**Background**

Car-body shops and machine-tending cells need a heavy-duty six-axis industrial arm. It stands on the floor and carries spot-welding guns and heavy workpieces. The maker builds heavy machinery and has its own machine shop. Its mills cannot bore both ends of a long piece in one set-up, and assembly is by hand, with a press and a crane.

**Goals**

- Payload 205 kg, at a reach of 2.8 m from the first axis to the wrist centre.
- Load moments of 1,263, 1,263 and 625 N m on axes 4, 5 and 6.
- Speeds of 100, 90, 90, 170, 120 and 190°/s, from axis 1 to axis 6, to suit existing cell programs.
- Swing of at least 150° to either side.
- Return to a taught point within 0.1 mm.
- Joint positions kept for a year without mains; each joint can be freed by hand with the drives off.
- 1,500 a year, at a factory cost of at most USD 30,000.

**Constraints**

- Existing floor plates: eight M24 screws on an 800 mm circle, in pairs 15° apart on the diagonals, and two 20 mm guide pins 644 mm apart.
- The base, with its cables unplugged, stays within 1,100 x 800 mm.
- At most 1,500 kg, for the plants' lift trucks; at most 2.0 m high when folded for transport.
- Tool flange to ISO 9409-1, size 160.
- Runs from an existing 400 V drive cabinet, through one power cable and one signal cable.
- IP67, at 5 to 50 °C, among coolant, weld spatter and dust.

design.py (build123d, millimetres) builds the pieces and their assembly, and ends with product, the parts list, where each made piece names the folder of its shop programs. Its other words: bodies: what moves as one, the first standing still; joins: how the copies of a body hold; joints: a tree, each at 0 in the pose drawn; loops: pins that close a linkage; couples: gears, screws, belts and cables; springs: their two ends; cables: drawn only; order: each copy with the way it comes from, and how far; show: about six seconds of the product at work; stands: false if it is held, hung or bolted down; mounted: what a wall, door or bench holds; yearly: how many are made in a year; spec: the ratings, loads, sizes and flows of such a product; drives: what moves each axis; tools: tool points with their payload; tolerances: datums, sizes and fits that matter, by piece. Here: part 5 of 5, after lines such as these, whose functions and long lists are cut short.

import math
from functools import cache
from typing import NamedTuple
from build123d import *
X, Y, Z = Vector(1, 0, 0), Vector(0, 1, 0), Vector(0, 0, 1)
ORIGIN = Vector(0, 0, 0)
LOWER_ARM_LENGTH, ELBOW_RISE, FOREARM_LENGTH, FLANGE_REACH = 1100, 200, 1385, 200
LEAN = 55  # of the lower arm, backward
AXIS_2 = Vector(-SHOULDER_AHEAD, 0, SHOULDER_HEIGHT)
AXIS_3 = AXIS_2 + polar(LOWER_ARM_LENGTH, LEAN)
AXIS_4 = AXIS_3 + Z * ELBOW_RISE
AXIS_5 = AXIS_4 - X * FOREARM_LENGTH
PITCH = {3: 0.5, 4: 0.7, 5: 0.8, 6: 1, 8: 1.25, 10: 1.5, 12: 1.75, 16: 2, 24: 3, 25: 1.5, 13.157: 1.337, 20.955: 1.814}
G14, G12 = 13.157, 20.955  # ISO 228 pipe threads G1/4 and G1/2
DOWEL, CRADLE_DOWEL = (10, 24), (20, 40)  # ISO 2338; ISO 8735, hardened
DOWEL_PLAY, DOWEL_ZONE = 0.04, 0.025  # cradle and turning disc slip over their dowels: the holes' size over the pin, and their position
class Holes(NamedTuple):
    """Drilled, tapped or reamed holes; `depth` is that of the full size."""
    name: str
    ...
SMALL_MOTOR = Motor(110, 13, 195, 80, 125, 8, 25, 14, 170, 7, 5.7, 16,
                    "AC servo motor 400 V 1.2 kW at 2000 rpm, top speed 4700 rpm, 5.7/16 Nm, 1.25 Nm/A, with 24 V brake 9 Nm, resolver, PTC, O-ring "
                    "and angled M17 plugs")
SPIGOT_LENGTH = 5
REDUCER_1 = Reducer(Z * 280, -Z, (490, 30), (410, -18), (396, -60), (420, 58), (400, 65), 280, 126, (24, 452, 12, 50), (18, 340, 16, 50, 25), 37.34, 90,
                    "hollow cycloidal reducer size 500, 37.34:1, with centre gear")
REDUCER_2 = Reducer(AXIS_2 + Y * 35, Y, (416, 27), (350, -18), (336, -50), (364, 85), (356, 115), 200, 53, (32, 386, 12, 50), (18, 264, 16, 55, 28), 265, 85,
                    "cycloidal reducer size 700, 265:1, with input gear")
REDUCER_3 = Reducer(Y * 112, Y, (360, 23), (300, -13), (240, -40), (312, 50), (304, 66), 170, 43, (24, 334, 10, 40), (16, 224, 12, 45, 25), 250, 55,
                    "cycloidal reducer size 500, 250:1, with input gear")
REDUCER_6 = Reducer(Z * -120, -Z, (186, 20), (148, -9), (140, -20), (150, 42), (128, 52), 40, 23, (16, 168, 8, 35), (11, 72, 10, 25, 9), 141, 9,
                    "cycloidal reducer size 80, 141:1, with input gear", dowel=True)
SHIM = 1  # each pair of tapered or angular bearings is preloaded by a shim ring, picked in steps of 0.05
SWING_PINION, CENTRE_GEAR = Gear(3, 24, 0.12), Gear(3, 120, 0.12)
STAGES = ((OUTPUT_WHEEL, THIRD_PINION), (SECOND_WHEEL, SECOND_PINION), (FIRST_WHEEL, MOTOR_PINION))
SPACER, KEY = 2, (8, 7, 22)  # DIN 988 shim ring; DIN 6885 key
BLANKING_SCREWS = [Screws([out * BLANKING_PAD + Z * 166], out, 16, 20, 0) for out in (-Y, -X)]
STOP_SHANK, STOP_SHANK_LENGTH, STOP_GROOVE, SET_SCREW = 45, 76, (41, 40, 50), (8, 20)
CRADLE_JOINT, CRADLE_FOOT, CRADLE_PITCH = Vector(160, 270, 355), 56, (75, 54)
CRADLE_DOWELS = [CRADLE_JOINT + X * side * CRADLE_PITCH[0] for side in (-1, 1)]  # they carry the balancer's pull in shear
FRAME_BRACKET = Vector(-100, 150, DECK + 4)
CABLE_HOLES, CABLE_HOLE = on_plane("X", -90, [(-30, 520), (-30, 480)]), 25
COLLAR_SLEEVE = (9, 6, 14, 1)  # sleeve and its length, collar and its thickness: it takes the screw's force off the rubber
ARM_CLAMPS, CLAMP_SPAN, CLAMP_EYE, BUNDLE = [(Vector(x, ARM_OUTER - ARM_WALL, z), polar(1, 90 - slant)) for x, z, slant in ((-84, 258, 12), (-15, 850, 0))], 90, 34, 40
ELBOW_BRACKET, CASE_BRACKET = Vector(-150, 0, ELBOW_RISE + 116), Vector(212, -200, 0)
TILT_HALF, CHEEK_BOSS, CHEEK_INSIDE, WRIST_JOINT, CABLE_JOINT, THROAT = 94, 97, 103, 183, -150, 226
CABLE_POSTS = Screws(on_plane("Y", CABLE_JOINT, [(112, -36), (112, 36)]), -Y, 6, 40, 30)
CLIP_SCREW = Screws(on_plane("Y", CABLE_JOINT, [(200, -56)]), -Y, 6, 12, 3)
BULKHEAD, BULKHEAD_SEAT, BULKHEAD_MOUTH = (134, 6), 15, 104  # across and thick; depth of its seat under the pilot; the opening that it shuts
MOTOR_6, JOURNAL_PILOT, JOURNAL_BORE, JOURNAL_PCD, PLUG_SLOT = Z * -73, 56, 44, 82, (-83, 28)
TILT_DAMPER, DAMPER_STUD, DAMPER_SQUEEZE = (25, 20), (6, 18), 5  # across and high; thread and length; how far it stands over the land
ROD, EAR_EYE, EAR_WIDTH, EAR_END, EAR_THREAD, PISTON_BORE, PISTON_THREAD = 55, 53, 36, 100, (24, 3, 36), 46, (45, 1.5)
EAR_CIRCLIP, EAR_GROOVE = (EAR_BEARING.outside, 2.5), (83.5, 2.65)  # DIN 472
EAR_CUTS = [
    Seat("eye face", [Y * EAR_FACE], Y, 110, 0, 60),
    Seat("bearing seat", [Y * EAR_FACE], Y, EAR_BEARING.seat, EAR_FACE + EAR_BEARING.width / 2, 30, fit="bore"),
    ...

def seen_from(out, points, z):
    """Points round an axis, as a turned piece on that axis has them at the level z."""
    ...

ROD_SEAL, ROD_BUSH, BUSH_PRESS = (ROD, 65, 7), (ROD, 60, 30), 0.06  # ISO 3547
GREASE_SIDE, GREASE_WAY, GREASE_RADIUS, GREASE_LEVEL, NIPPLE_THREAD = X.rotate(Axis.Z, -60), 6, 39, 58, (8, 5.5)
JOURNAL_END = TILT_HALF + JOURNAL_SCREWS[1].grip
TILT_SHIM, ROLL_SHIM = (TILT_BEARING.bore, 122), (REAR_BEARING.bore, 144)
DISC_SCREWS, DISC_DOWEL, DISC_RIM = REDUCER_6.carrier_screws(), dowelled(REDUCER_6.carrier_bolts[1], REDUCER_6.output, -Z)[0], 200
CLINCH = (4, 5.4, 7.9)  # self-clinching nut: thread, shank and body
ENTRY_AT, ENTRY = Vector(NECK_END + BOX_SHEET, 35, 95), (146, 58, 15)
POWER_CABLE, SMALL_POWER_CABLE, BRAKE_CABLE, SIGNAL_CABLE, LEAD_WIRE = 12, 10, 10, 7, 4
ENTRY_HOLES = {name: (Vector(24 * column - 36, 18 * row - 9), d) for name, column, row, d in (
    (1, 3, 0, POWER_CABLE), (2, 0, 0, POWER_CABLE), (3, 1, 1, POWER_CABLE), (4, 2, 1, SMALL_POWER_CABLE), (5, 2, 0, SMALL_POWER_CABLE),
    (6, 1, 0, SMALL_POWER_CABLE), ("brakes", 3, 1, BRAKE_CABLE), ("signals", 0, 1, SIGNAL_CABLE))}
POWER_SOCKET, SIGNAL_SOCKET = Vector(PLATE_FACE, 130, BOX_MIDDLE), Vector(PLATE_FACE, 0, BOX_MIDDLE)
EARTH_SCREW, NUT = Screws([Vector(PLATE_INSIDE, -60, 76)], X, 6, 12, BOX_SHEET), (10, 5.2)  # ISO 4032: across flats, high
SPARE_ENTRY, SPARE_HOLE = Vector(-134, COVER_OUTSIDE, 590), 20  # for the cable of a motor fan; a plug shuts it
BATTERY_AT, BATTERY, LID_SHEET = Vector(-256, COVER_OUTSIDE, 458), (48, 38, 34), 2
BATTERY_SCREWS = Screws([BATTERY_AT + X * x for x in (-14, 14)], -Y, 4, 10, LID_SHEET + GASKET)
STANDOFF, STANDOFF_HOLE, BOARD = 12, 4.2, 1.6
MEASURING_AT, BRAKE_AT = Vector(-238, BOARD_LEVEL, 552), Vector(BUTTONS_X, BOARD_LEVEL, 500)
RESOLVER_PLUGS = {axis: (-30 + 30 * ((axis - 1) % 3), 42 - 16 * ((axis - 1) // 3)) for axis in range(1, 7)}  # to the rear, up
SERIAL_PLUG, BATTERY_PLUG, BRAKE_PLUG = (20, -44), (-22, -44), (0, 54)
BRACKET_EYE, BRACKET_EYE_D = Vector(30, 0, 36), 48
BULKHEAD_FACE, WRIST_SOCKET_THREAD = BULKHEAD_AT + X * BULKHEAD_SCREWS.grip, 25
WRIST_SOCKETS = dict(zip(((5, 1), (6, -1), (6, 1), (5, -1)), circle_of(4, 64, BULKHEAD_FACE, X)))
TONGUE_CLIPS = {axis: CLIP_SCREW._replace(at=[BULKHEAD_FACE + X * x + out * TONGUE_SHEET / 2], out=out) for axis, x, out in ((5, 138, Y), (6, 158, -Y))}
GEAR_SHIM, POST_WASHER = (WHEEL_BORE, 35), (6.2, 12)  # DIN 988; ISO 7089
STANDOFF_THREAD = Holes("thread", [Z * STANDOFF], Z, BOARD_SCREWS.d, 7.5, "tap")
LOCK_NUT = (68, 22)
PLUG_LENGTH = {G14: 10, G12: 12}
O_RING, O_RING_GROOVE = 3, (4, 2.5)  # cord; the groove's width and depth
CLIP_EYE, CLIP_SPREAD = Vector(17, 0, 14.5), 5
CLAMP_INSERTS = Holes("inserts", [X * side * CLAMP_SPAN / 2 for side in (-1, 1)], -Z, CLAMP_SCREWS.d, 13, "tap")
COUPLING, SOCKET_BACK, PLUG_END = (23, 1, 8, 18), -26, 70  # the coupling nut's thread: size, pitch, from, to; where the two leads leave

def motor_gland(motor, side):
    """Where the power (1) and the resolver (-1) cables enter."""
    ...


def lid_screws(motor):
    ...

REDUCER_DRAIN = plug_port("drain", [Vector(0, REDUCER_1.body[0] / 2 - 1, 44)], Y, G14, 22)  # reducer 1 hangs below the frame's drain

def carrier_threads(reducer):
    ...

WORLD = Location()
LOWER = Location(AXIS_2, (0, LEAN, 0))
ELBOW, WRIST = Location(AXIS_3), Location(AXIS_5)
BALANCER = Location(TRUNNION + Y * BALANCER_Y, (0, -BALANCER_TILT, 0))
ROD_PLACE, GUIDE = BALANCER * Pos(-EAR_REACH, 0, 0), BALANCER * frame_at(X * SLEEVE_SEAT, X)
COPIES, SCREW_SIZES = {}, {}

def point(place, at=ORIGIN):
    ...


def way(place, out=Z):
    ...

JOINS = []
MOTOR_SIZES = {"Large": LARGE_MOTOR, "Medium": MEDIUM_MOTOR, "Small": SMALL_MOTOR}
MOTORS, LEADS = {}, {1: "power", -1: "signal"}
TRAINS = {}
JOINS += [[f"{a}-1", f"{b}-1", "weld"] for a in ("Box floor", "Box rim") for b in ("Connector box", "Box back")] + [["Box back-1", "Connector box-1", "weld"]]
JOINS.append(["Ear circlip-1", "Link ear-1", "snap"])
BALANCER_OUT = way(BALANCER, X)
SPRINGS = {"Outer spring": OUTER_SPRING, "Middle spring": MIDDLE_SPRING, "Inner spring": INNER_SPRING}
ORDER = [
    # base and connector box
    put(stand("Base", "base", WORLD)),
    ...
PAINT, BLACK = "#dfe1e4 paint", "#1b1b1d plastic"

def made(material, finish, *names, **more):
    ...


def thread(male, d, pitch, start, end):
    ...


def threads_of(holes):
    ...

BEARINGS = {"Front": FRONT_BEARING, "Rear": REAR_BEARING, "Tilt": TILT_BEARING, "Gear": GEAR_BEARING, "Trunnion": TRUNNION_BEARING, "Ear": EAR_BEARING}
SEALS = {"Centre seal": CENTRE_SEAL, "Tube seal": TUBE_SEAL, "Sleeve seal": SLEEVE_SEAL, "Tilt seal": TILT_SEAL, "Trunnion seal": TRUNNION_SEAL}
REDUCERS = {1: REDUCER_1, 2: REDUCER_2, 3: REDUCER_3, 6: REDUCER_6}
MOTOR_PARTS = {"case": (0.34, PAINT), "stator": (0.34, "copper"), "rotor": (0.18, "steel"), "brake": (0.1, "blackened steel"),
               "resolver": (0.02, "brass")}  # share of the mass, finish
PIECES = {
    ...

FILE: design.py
    **made("stainless steel 304", "stainless steel", "Connector box", "Connector plate", "Base cover", "Sync plate"),
    **made("steel DC01", PAINT, "Board cover", "Battery lid"),
    **made("steel DC01", "black paint", "Cable bracket"),
    **made("PA6-GF30", BLACK, "Guard frame"),
    **made("rubber NBR", "black rubber", "Board gasket", "Battery gasket", "Wrist gasket", "Bumper", "Arm plug", "Brake guard"),
    **made("rubber NBR", "light grey rubber", "Damper"),
    **made("ABS", BLACK, "Window cover"),
    **made("FR4", "green plastic", "Measuring board", "Brake board"),
    **made("alloy steel 42CrMo4", "blackened steel", "Ear bush"),
    **made("stainless steel 304", "stainless steel", "Box floor", "Box back", "Box rim", "Cable tongue"),
    **made("aluminium 6061-T6", "aluminium", "Bulkhead"),
    **made("rubber NBR", "black rubber", "Plate gasket", "Lid gasket", "Bulkhead gasket"),
    **{f"{size} motor {part}": {"bought": motor.name, "material": "steel", "finish": finish, "grams": round(1000 * motor.kg * share)}
       for size, motor in MOTOR_SIZES.items() for part, (share, finish) in MOTOR_PARTS.items()},
    **{f"{size} motor lid": {"bought": f"connection box lid with seal, supplied with the size {motor.square} motor", "material": "aluminium", "finish": PAINT,
                             "grams": 15 * motor.kg} for size, motor in MOTOR_SIZES.items()},
    **{f"Reducer {n} case": {"bought": r.name, "material": "steel", "finish": "grey paint" if n == 1 else PAINT, "grams": 380 * r.kg}
       for n, r in REDUCERS.items()},
    **{f"Reducer {n} carrier": {"bought": r.name, "material": "steel", "finish": PAINT, "grams": (500 if n == 1 else 610) * r.kg,
                                "threads": threads_of(carrier_threads(r))} for n, r in REDUCERS.items()},
    **{f"Reducer {n} input gear": {"bought": r.name, "material": "steel", "finish": "steel", "grams": 10 * r.kg} for n, r in REDUCERS.items() if n > 1},
    "Centre gear": {"bought": REDUCER_1.name, "material": "steel", "finish": "steel", "grams": 120 * REDUCER_1.kg},

    **{f"Reducer {n} O-ring": {"bought": f"ORING {r.pilot[0] - 2 * O_RING_GROOVE[1]:g}x{O_RING}"} for n, r in REDUCERS.items()},
    **{f"{kind} bearing {ring} ring": {"bought": f"{b.name}, {b.bore} x {b.outside} x {b.width}", "material": "bearing steel 100Cr6", "finish": "steel"}
       for kind, b in BEARINGS.items() for ring in ("outer", "inner")},
    **{name: {"bought": "radial shaft seal DIN 3760 {} x {} x {}".format(*size), "material": "rubber NBR", "finish": "black rubber"}
       for name, size in SEALS.items()},
    "Rod bush": {"bought": "wrapped bronze bush with grease pockets ISO 3547 {} x {} x {}".format(*ROD_BUSH), "material": "phosphor bronze", "finish": "bronze"},
    "Grease nipple": {"bought": f"grease nipple DIN 71412 A M{NIPPLE_THREAD[0]}", "material": "steel", "finish": "zinc steel",
                      "threads": [thread(True, NIPPLE_THREAD[0], PITCH[NIPPLE_THREAD[0]], ORIGIN, Z * -NIPPLE_THREAD[1])]},
    "Tilt damper": {"bought": "polyurethane stop buffer {} x {}, 90 Shore A, with steel stud M{} x {}".format(*TILT_DAMPER, *DAMPER_STUD), "material": "TPU",
                    "finish": "black rubber", "threads": [thread(True, DAMPER_STUD[0], PITCH[DAMPER_STUD[0]], ORIGIN, Z * -DAMPER_STUD[1])]},
    "Rod seal": {"bought": "metal-cased rod wiper {} x {} x {}".format(*ROD_SEAL), "material": "rubber NBR", "finish": "black rubber"},
    # Screws from M8 are of class 12.9. All screws and the rod's thread in the ear go in with locking compound, which also seals a through thread.
    # Screws from M6 are blackened, and only the heads that show are painted with the robot
    **{name: {"bought": f"ISO4762 M{d}x{length}", "finish": PAINT if d > 5 else "zinc steel"} for name, (d, length) in SCREW_SIZES.items()},
    **{f"Oil plug {size}": {"bought": f"magnetic screw plug DIN 908 {size} with sealing ring", "material": "steel",
                            "finish": "blackened steel", "threads": [thread(True, d, PITCH[d], ORIGIN, Z * -PLUG_LENGTH[d])]}
       for size, d in (("G1/2", G12), ("G1/4", G14))},
    "Blanking screw": {"bought": f"ISO4762 M{BLANKING_SCREWS[0].d}x{BLANKING_SCREWS[0].length}"},
    "Earth nut": {"bought": f"ISO4032 M{EARTH_SCREW.d}"},
    "Clinch nut": {"bought": f"CLINCH M{CLINCH[0]}"},
    "Ear circlip": {"bought": "circlip DIN 472 {} x {}".format(*EAR_CIRCLIP), "material": "spring steel", "finish": "blackened steel", "flexible": True},
    "Set screw": {"bought": "ISO4026 M{}x{}".format(*SET_SCREW)},
    "Post washer": {"bought": f"ISO7089 M{CABLE_POSTS.d}"},
    "Collar sleeve": {"bought": "flanged spacer sleeve for M6, {} x {}, collar {} x {}".format(*COLLAR_SLEEVE), "material": "steel", "finish": "zinc steel"},
    "Cradle dowel": {"bought": "hardened dowel pin ISO 8735 {} x {}".format(*CRADLE_DOWEL), "material": "bearing steel 100Cr6", "finish": "steel"},
    "Dowel": {"bought": "ISO2338 {}x{}".format(*DOWEL)},
    "Standoff": {"bought": f"blind self-clinching standoff M3 x {STANDOFF}", "material": "steel", "finish": "zinc steel", "threads": threads_of(STANDOFF_THREAD)},
    "Key": {"bought": "parallel key DIN 6885 A {} x {} x {}".format(*KEY), "material": "steel C45", "finish": "steel"},
    **{name: {"bought": "shim ring {} x {} x {}".format(*size), "material": "steel", "finish": "steel"}
       for name, size in (("Gear shim", (*GEAR_SHIM, SPACER)), ("Roll shim", (*ROLL_SHIM, SHIM)), ("Tilt shim", (*TILT_SHIM, SHIM)))},
    "Lock nut": {"bought": "precision lock nut KMT 9, M45x1.5, with locking screws", "material": "steel", "finish": "steel",
                 "threads": [thread(False, *PISTON_THREAD, ORIGIN, Z * LOCK_NUT[1])]},
    "Cable entry": {"bought": "split cable entry frame size 24, IP68, with flange seal and eight strain relief grommets", "material": "PA6", "finish": BLACK},
    "Cable clamp": {"bought": f"hinged rubber-lined clamp for a {BUNDLE} mm bundle, with M6 inserts", "material": "PA6", "finish": BLACK, "threads": threads_of(CLAMP_INSERTS)},
    "Grommet": {"bought": "split cable grommet 40 / 48", "material": "rubber NBR", "finish": "black rubber"},
    "Cable bushing": {"bought": "split sealing bushing for four cables, 25 mm hole", "material": "rubber NBR", "finish": "black rubber"},
    "Journal bushing": {"bought": f"split sealing bushing for two cables, {JOURNAL_BORE} mm hole", "material": "rubber NBR", "finish": "black rubber"},
    "Cable clip": {"bought": "rubber-lined clip for two cables to 10 mm, for M6", "material": "PA6", "finish": BLACK},
    "Core plug": {"bought": "sealing plug for a 40 mm hole", "material": "rubber NBR", "finish": "light grey rubber"},
    "Cover plug": {"bought": f"sealing plug for a {SPARE_HOLE} mm hole", "material": "rubber NBR", "finish": "black rubber"},
    **{f"Wrist {lead} {part}": {"bought": f"round M23 {part}, IP67, {rating}, coded for its motor, {fitting}", "material": "zinc", "finish": "nickel",
                                "grams": 80, "threads": threads}
       for lead, rating in (("power", "630 V 30 A, 3 + PE + 4 poles"), ("signal", "24 V, 12 poles"))
       for part, fitting, threads in (
           ("socket", "with M25x1.5 mounting thread and O-ring", [thread(True, WRIST_SOCKET_THREAD, PITCH[WRIST_SOCKET_THREAD], Z * -BULKHEAD[1], ORIGIN),
                                                                 thread(True, *COUPLING[:2], Z * COUPLING[2], Z * COUPLING[3])]),
           ("plug", "with cable gland", [thread(False, *COUPLING[:2], Z * COUPLING[2], Z * COUPLING[3])]))},
    "Battery": {"bought": "lithium battery pack 7.2 V 2.6 Ah with protection and plug", "material": "ABS", "finish": "blue plastic", "grams": 110,
                "threads": threads_of(Holes("inserts", [p - BATTERY_AT for p in BATTERY_SCREWS.at], Z, 4, 8))},
    "Power socket": {"bought": "rectangular bulkhead connector size 24, IP67, 500 V 40 A (80 A for 5 s), 18 + 24 poles + PE, keyed, with flange seal",
                     "material": "aluminium", "finish": "dark grey paint", "grams": 420},
    "Signal socket": {"bought": "round flange connector, IP67, 12 poles, 24 V, keyed, with flange seal", "material": "zinc", "finish": "nickel", "grams": 90},
}
PIECES["Link ear"]["threads"] = threads_of(EAR_CUTS[-1])
PIECES["Reducer 1 case"]["threads"] = threads_of(REDUCER_DRAIN[1])
for size, motor in MOTOR_SIZES.items():
    PIECES[f"{size} motor case"]["threads"] = threads_of(lid_screws(motor).tapped("lid screws"))

BODIES = {"base": []}
for piece, entries in COPIES.items():
    for k, (body, _) in enumerate(entries):
        BODIES.setdefault(body, []).append(f"{piece}-{k + 1}")


def hinge(name, on, moves, at, axis, travel=None, drawn_at=0):
    return {"name": name, "type": "hinge", "on": on, "moves": moves, "at": list(at), "axis": list(axis),
            **({"range": [end - drawn_at for end in travel]} if travel else {})}


JOINTS = [
    hinge("axis 1", "base", "frame", Z * 250, Z, (-170, 170)),
    hinge("axis 2", "frame", "lower arm", AXIS_2 + Y * 80, -Y, (-65, 85), -LEAN),
    hinge("axis 3", "lower arm", "arm housing", AXIS_3 + Y * 130, -Y, (-180, 70), LEAN),
    hinge("axis 4", "arm housing", "forearm", AXIS_4, X, (-300, 300)),
    hinge("axis 5", "forearm", "tilt housing", AXIS_5, -Y, (-130, 130), 90),
    hinge("axis 6", "tilt housing", "turning disc", AXIS_5 - Z * 130, -Z, (-360, 360)),
    hinge("balancer swing", "frame", "balancer", point(BALANCER), Y, (-2, 40)),
    {"name": "balancer stroke", "type": "slide", "on": "balancer", "moves": "rod", "at": list(point(BALANCER, X * -240)),
     "axis": list(-BALANCER_OUT), "range": [-128, 150]},
    hinge("centre gear", "frame", "centre gear", Z * 330, Z),
    *[hinge(f"rotor {n}", m["body"], f"rotor {n}", point(m["place"], Z * 20), {1: Z, 2: -Y, 3: -Y, 4: X, 5: -Y, 6: -Z}[n]) for n, m in MOTORS.items()],
    *[hinge(f"{speed} shaft {n}", on, f"{speed} shaft {n}", point(at, Z * 150), axis) for n, on, axis in ((4, "arm housing", X), (5, "forearm", -Y))
      for speed, at in zip(("slow", "fast"), TRAINS[n]["places"])],
]
STAGE_RATIOS = [wheel.teeth / pinion.teeth for wheel, pinion in STAGES]
COUPLES = [
    {"follows": "centre gear", "drive": "axis 1", "ratio": REDUCER_1.ratio, "between": ["Centre gear-1", "Reducer 1 carrier-1"], "unit": True},
    {"follows": "rotor 1", "drive": "centre gear", "ratio": -CENTRE_GEAR.teeth / SWING_PINION.teeth, "between": [MOTORS[1]["pinion"], "Centre gear-1"]},
    *[{"follows": f"rotor {n}", "drive": f"axis {n}", "ratio": REDUCERS[n].ratio * (-1 if n == 3 else 1),
       "between": [MOTORS[n]["pinion"], f"Reducer {n} carrier-1"], "unit": True} for n in (2, 3, 6)],
    *[couple for n, wheel in ((4, "Roll wheel-1"), (5, "Tilt wheel-1")) for couple in (
        {"follows": f"slow shaft {n}", "drive": f"axis {n}", "ratio": -STAGE_RATIOS[0], "between": [TRAINS[n]["slow"][0], wheel]},
        {"follows": f"fast shaft {n}", "drive": f"slow shaft {n}", "ratio": -STAGE_RATIOS[1], "between": [TRAINS[n]["fast"][0], TRAINS[n]["slow"][1]]},
        {"follows": f"rotor {n}", "drive": f"fast shaft {n}", "ratio": -STAGE_RATIOS[2], "between": [MOTORS[n]["pinion"], TRAINS[n]["fast"][1]]})],
]
# Axis: ratio, efficiency, degrees a second
GEARING = {1: (REDUCER_1.ratio * CENTRE_GEAR.teeth / SWING_PINION.teeth, 0.8, 100), 2: (REDUCER_2.ratio, 0.85, 90), 3: (REDUCER_3.ratio, 0.85, 90),
           4: (math.prod(STAGE_RATIOS), 0.94, 170), 5: (math.prod(STAGE_RATIOS), 0.94, 120), 6: (REDUCER_6.ratio, 0.85, 190)}
REDUCER_3_PEAK = 12250  # N m; the controller keeps axis 3 to what its reducer bears
DRIVES = [{"joint": f"axis {n}", "by": [MOTORS[n]["stator"], MOTORS[n]["rotor"]], "rated": round(MOTORS[n]["motor"].rated * ratio * efficiency),
           "peak": REDUCER_3_PEAK if n == 3 else round(MOTORS[n]["motor"].peak * ratio * efficiency), "speed": speed, "brake": True}
          for n, (ratio, efficiency, speed) in GEARING.items()]


# ---------------------------------------------------------------- harness
def waypoints(body, place, *points):
    return [(body, point(place, Vector(p))) for p in points]


def lane(route, slot, across):
    """One cable's line in a bundle: the route, moved by (radius, angle) from its middle; the angle counts from `across` at the start."""
    points, line = [p for _, p in route], []
    for k, (body, here) in enumerate(route):
        heading = ((points[min(k + 1, len(points) - 1)] - here).normalized() if k < len(points) - 1 else ORIGIN) + ((here - points[k - 1]).normalized() if k else ORIGIN)
        heading = heading.normalized()
        across = (across - heading * across.dot(heading)).normalized()
        line.append((body, here + across.rotate(Axis(ORIGIN, heading), slot[1]) * slot[0]))
    return line


def cable(d, line, start=None, end=None, finish="black rubber"):
    points = [p for _, p in line]
    runs = [(b - a).normalized() for a, b in zip(points, points[1:])]
    headings = [start or runs[0], *((a + b).normalized() for a, b in zip(runs, runs[1:])), end or runs[-1]]
    return {"d": d, "finish": finish,
            "through": [[body, [round(v, 1) for v in p], [round(v, 3) for v in heading]] for (body, p), heading in zip(line, headings)]}


def to_motor(axis, side, d, line, **more):
    """Ends a line in one of a motor's glands or plugs."""
    m = MOTORS[axis]
    return cable(d, line + waypoints(m["body"], m["place"], motor_gland(m["motor"], side)), end=way(m["place"], Z if m["motor"] is SMALL_MOTOR else -X), **more)


def on_board(at, u, v):
    return ("frame", at + Vector(u, BOARD, v))


CORE_SLOT, RIM_SLOT = 8.6, 16
RISER = [*waypoints("base", WORLD, (240, 0, 92), (100, 0, 92), (24, 0, 126), (0, 0, 205)), *waypoints("frame", WORLD, (0, 0, 410))]
SHOULDER_LOOP = [*waypoints("frame", WORLD, (-52, 22, 488), (-92, 92, 470), FRAME_BRACKET + Vector(0, BRACKET_EYE.X - 2, BRACKET_EYE.Z),
                            (-108, 270, 452), (-160, 345, 510), (-235, 368, 620)),
                 *waypoints("lower arm", LOWER, (10, 335, 5), (-48, 302, 115), ARM_CLAMPS[0][0] - Y * CLAMP_EYE, (-104, 318, 400), (-24, 318, 740),
                            ARM_CLAMPS[1][0] - Y * CLAMP_EYE, (-12, 312, 950))]
ELBOW_LOOP = [*waypoints("lower arm", LOWER, (-6, 318, 1040)),
              *waypoints("arm housing", ELBOW, (12, 372, 60), (-20, 352, 200), (-100, 240, 318), ELBOW_BRACKET + Vector(0, 120, BRACKET_EYE.Z),
                         ELBOW_BRACKET + Vector(0, BRACKET_EYE.X - 2, BRACKET_EYE.Z),
                         (-150, -70, 338), (-160, -160, 268))]
UNDER_CASE = [*waypoints("arm housing", ELBOW, (-156, -225, 170), (-105, -272, 82), (0, -286, 26), (95, -278, -12), (160, -226, -33),
                         *(CASE_BRACKET + Vector(BRACKET_EYE.X + x, 0, -BRACKET_EYE.Z) for x in (-24, 20)),
                         (385, -160, -10), (448, -96, 72), (452, -28, 160), (385, 0, 199)),
              *waypoints("forearm", ELBOW, (290, 0, 200), (0, 0, 200), (-540, 0, 200))]
# In the cable cheek the two cables of motor 6 make one loose turn round axis 5, which closes from 100 to 60 mm radius as the axis tilts
LOOP_LEVEL = CABLE_JOINT - CLIP_EYE.Z
WRIST_LOOP = [Vector(r * math.cos(a), LOOP_LEVEL, r * math.sin(a)) for r, a in ((100 - 2 * k, math.radians(270 - 45 * k)) for k in range(9))]
TO_TILT = [*waypoints("forearm", WRIST, (470, -84, 0), (436, -142, 0), (388, -163, 0), (310, LOOP_LEVEL, -42),
                      *(CLIP_SCREW.at[0] + Vector(x, -CLIP_EYE.Z, -CLIP_EYE.X) for x in (14, -14)), (100, LOOP_LEVEL, -90), *WRIST_LOOP,
                      (-33, LOOP_LEVEL, -62), (-26, LOOP_LEVEL + 1, -25), (-7, -155, -6)),
           *waypoints("tilt housing", WRIST, (0, -JOURNAL_END + 2, 0), (0, -104, 0), (0, -82, 7))]
BOARD_ENTRY = [waypoints("frame", WORLD, p + X * 14, p - X * 34) for p in CABLE_HOLES]
# Axis: the place of its power cable in the bundle, and that of its resolver cable
SLOTS = {3: (0, 45), 4: (90, 135), 5: (180, 225), 6: (270, 315)}
LAST_RUNS = {3: waypoints("arm housing", ELBOW, (-178, -205, 150), (-160, -210, 40)),
             4: waypoints("arm housing", ELBOW, (-146, -250, 222), (-105, -312, 200), (-60, -316, 192)),
             5: UNDER_CASE, 6: UNDER_CASE}


def from_socket(name):
    """From a cable's socket through its grommet in the entry frame."""
    hole = ENTRY_HOLES[name][0]
    socket = SIGNAL_SOCKET - X * 20 if name == "signals" else POWER_SOCKET + Vector(-22, hole.X, hole.Y)
    return [("base", p) for p in (socket, *(ENTRY_AT + Vector(x, hole.X, hole.Y) for x in (48, 20, -4, -30)))]


def resolver_start(axis):
    """From its plug on the measuring board to the outside of the frame."""
    plug = on_board(MEASURING_AT, *RESOLVER_PLUGS[axis])
    return [plug, ("frame", Vector(plug[1].X + 14, -150, (plug[1].Z + 520) / 2)),
            *lane([("frame", Vector(-180, -70, CABLE_HOLES[axis < 3].Z + 8)), *BOARD_ENTRY[axis < 3][::-1]], (6.5, 90 * axis), Z)]


def through_bulkhead(axis, side, d, line, start):
    """A line ends in its plug, past its clip on the tongue; the wrist's own lead goes on from the socket to the motor."""
    socket, clip = WRIST_SOCKETS[axis, side], TONGUE_CLIPS[axis]
    eye = clip.at[0] + X.cross(clip.out) * CLIP_EYE.X + clip.out * (CLIP_EYE.Z + side * CLIP_SPREAD)
    inside = lane(TO_TILT, (4.5, 90 + 90 * side), Y) if axis == 6 else waypoints("forearm", WRIST, (456, -2, 20 * side), (444, -80, 18 * side))
    return [cable(d, line + waypoints("forearm", WRIST, eye + X * 12, eye - X * 9, socket + X * PLUG_END), start, -X),
            to_motor(axis, side, d, waypoints("forearm", WRIST, socket + X * SOCKET_BACK) + inside, start=-X)]


def arm_cables(axis):
    route = RISER + SHOULDER_LOOP + ELBOW_LOOP + LAST_RUNS[axis]
    power, resolver = (lane(route, slot, Z) for slot in zip((CORE_SLOT, RIM_SLOT), SLOTS[axis]))
    runs = [(1, ENTRY_HOLES[axis][1], from_socket(axis) + power, -X),
            (-1, SIGNAL_CABLE, resolver_start(axis) + waypoints("frame", WORLD, (-52, 6, 515)) + resolver[len(RISER) + 1:], Y)]
    if axis in TONGUE_CLIPS:
        return [c for run in runs for c in through_bulkhead(axis, *run)]
    return [to_motor(axis, side, d, line, start=start) for side, d, line, start in runs]


# Rails, all from the controller's cabinet, where each has its fuse, through the two sockets in the base:
#   drives 1 to 3: 400 V, 21 A and 54 A peak, 4 x 2.5 mm2; drives 4 to 6: 400 V, 11 A and 28 A peak, 4 x 1.5 mm2
#   the power socket bears 40 A a pole, and 80 A for 5 s
#   brakes, in service: switched 24 V, 6 x 1 A, from the power socket to the brake board and back, then in two cores of each motor's power cable
#   brakes, by hand: a second 24 V, 1 A, that no stop cuts, or an outside supply on the same poles; it reaches a brake only while its button is held
#   brake monitor: one core tells the controller if the second 24 V reaches the brakes' rail; two more cores of each power cable read the motor's PTC
#   measuring board: 24 V, 0.2 A and RS-485 on the signal cable; without them the 7.2 V battery gives 0.2 mA, and keeps the turn counters for 18 months;
#   the board tests the battery under load, and reports a weak or missing one to the controller
#   resolvers 1 to 6: excitation, sine and cosine, one screened cable each from the measuring board
#   motors 5 and 6: their four cables end in coded plugs on the wrist's bulkhead, 30 A a pole, and the wrist's own leads go on from there
#   earth: from the power socket to the connector plate's screw, and in each power cable to its motor's case
# The stop buttons and their two contactors are in the cabinet: they cut all drives and the switched 24 V, and the brakes close
CABLES = [
    to_motor(1, 1, POWER_CABLE, from_socket(1) + lane(RISER, (24, 135), Z) + waypoints("frame", WORLD, (-8, -50, 540), (4, -140, 650)), start=-X),
    to_motor(1, -1, SIGNAL_CABLE, resolver_start(1) + waypoints("frame", WORLD, (-44, -40, 528), (-22, -62, 620), (10, -104, 676)), start=Y),
    to_motor(2, 1, POWER_CABLE,
             from_socket(2) + lane(RISER, (24, 225), Z) + waypoints("frame", WORLD, (28, -56, 500), (34, -170, 540), (-30, -280, 650), (-130, -317, 760)),
             start=-X, finish=PAINT),
    to_motor(2, -1, SIGNAL_CABLE,
             resolver_start(2) + waypoints("frame", WORLD, (-24, -32, 484), (38, -70, 490), (44, -170, 520), (-40, -282, 628), (-135, -317, 728)),
             start=Y, finish=PAINT),
    *[c for axis in SLOTS for c in arm_cables(axis)],
    *[cable(ENTRY_HOLES[name][1], from_socket(name) + lane(RISER, (24, angle), Z) + lane([("frame", Vector(-28, -20, 466)), *BOARD_ENTRY[1]], slot, Z)
            + [("frame", Vector(-172, -90, 480)), end], -X, -Y)
      for name, angle, slot, end in (("signals", 315, (6.5, 0), on_board(MEASURING_AT, *SERIAL_PLUG)), ("brakes", 45, (5.5, 270), on_board(BRAKE_AT, *BRAKE_PLUG)))],
    cable(LEAD_WIRE, [("frame", BATTERY_AT + Y * BATTERY[2]), ("frame", BATTERY_AT + Vector(0, 64, 24)), on_board(MEASURING_AT, *BATTERY_PLUG)],
          Y, -Y, "red plastic"),
    cable(LEAD_WIRE, waypoints("base", WORLD, POWER_SOCKET + Vector(-22, -52, -12), (524, 20, 72), EARTH_SCREW.at[0] - X * NUT[1]), -X, X, "green plastic"),
]


def held_together(face, holes):
    """Two locating holes, held to each other and square to their joint face."""
    return {"datums": [list(p) for p in (face, *holes)], "features": [{"at": list(p), "position": DOWEL_ZONE} for p in holes]}


TOLERANCES = {
    "Frame": held_together(CRADLE_JOINT, [p - Y * CRADLE_DOWEL[1] / 4 for p in CRADLE_DOWELS]),
    "Cradle": held_together(CRADLE_JOINT, [p + Y * CRADLE_DOWEL[1] / 4 for p in CRADLE_DOWELS]),
    "Turning disc": held_together(X * (REDUCER_6.spigot / 2 + 5), [Z * SPIGOT_LENGTH, *seen_from(DISC_SCREWS.out, DISC_DOWEL, SPIGOT_LENGTH)]),
}

TOOL_POINT, PAYLOAD, WRIST_MOMENTS = AXIS_5 - Z * FLANGE_REACH, 205, {4: 1263, 5: 1263, 6: 625}  # kg; the rated load on each wrist axis, N m

product = {
    "name": "Six-axis industrial robot, 205 kg, 2.8 m",
    "yearly": 1500,
    "pieces": PIECES,
    "bodies": BODIES,
    # Both gear covers, the balancer's plate and caps, the reducers' output faces, the cable journal and the roll and tilt wheels lie on
    # flange sealant, which is not drawn
    "joins": JOINS,
    "tolerances": TOLERANCES,
    "joints": JOINTS,
    "loops": [{"between": ["rod", "lower arm"], "at": list(point(ROD_PLACE)), "axis": [0, 1, 0]}],
    "couples": COUPLES,
    "springs": [{"copy": f"{name}-1", "from": ["balancer", list(point(BALANCER, X * spring.housing))],
                 "to": ["rod", list(point(ROD_PLACE, X * spring.piston))]} for name, spring in SPRINGS.items()],
    "drives": DRIVES,
    "tools": [{"on": "Turning disc-1", "at": list(TOOL_POINT), "payload_kg": PAYLOAD}],
    "cables": CABLES,
    # The harness is drawn in before the covers close, the six gear rooms are filled with oil last, and cup and cone of the tube shaft's
    # bearings go in one after the other: the order leaves these steps out
    "order": ORDER,
    "show": [{"move": {"axis 2": 85, "axis 3": -50, "axis 5": -35}, "seconds": 1.5},
             {"move": {"axis 2": 55, "axis 3": -65, "axis 5": -60, "axis 1": 50, "axis 4": 60}, "seconds": 1.2},
             {"move": {"axis 2": 75, "axis 3": -75, "axis 5": -130, "axis 1": 100, "axis 4": 150, "axis 6": 200}, "seconds": 1.3},
             {"move": {"axis 1": 0, "axis 2": 0, "axis 3": 0, "axis 4": 0, "axis 5": 0, "axis 6": 0}, "seconds": 2}],
    "stands": False,
    "mounted": ["Base-1"],
    "spec": {"grams": 1270000, "volts": 400, "ip": 67, "mates": [["Turning disc-1", "PCD 160"]],
             "loads": [{"on": "Turning disc-1", "newtons": round(9.81 * PAYLOAD), "way": [0, 0, -1], "at": list(TOOL_POINT)},
                       *[{"joint": f"axis {n}", "newton_metres": moment} for n, moment in WRIST_MOMENTS.items()]]},
}
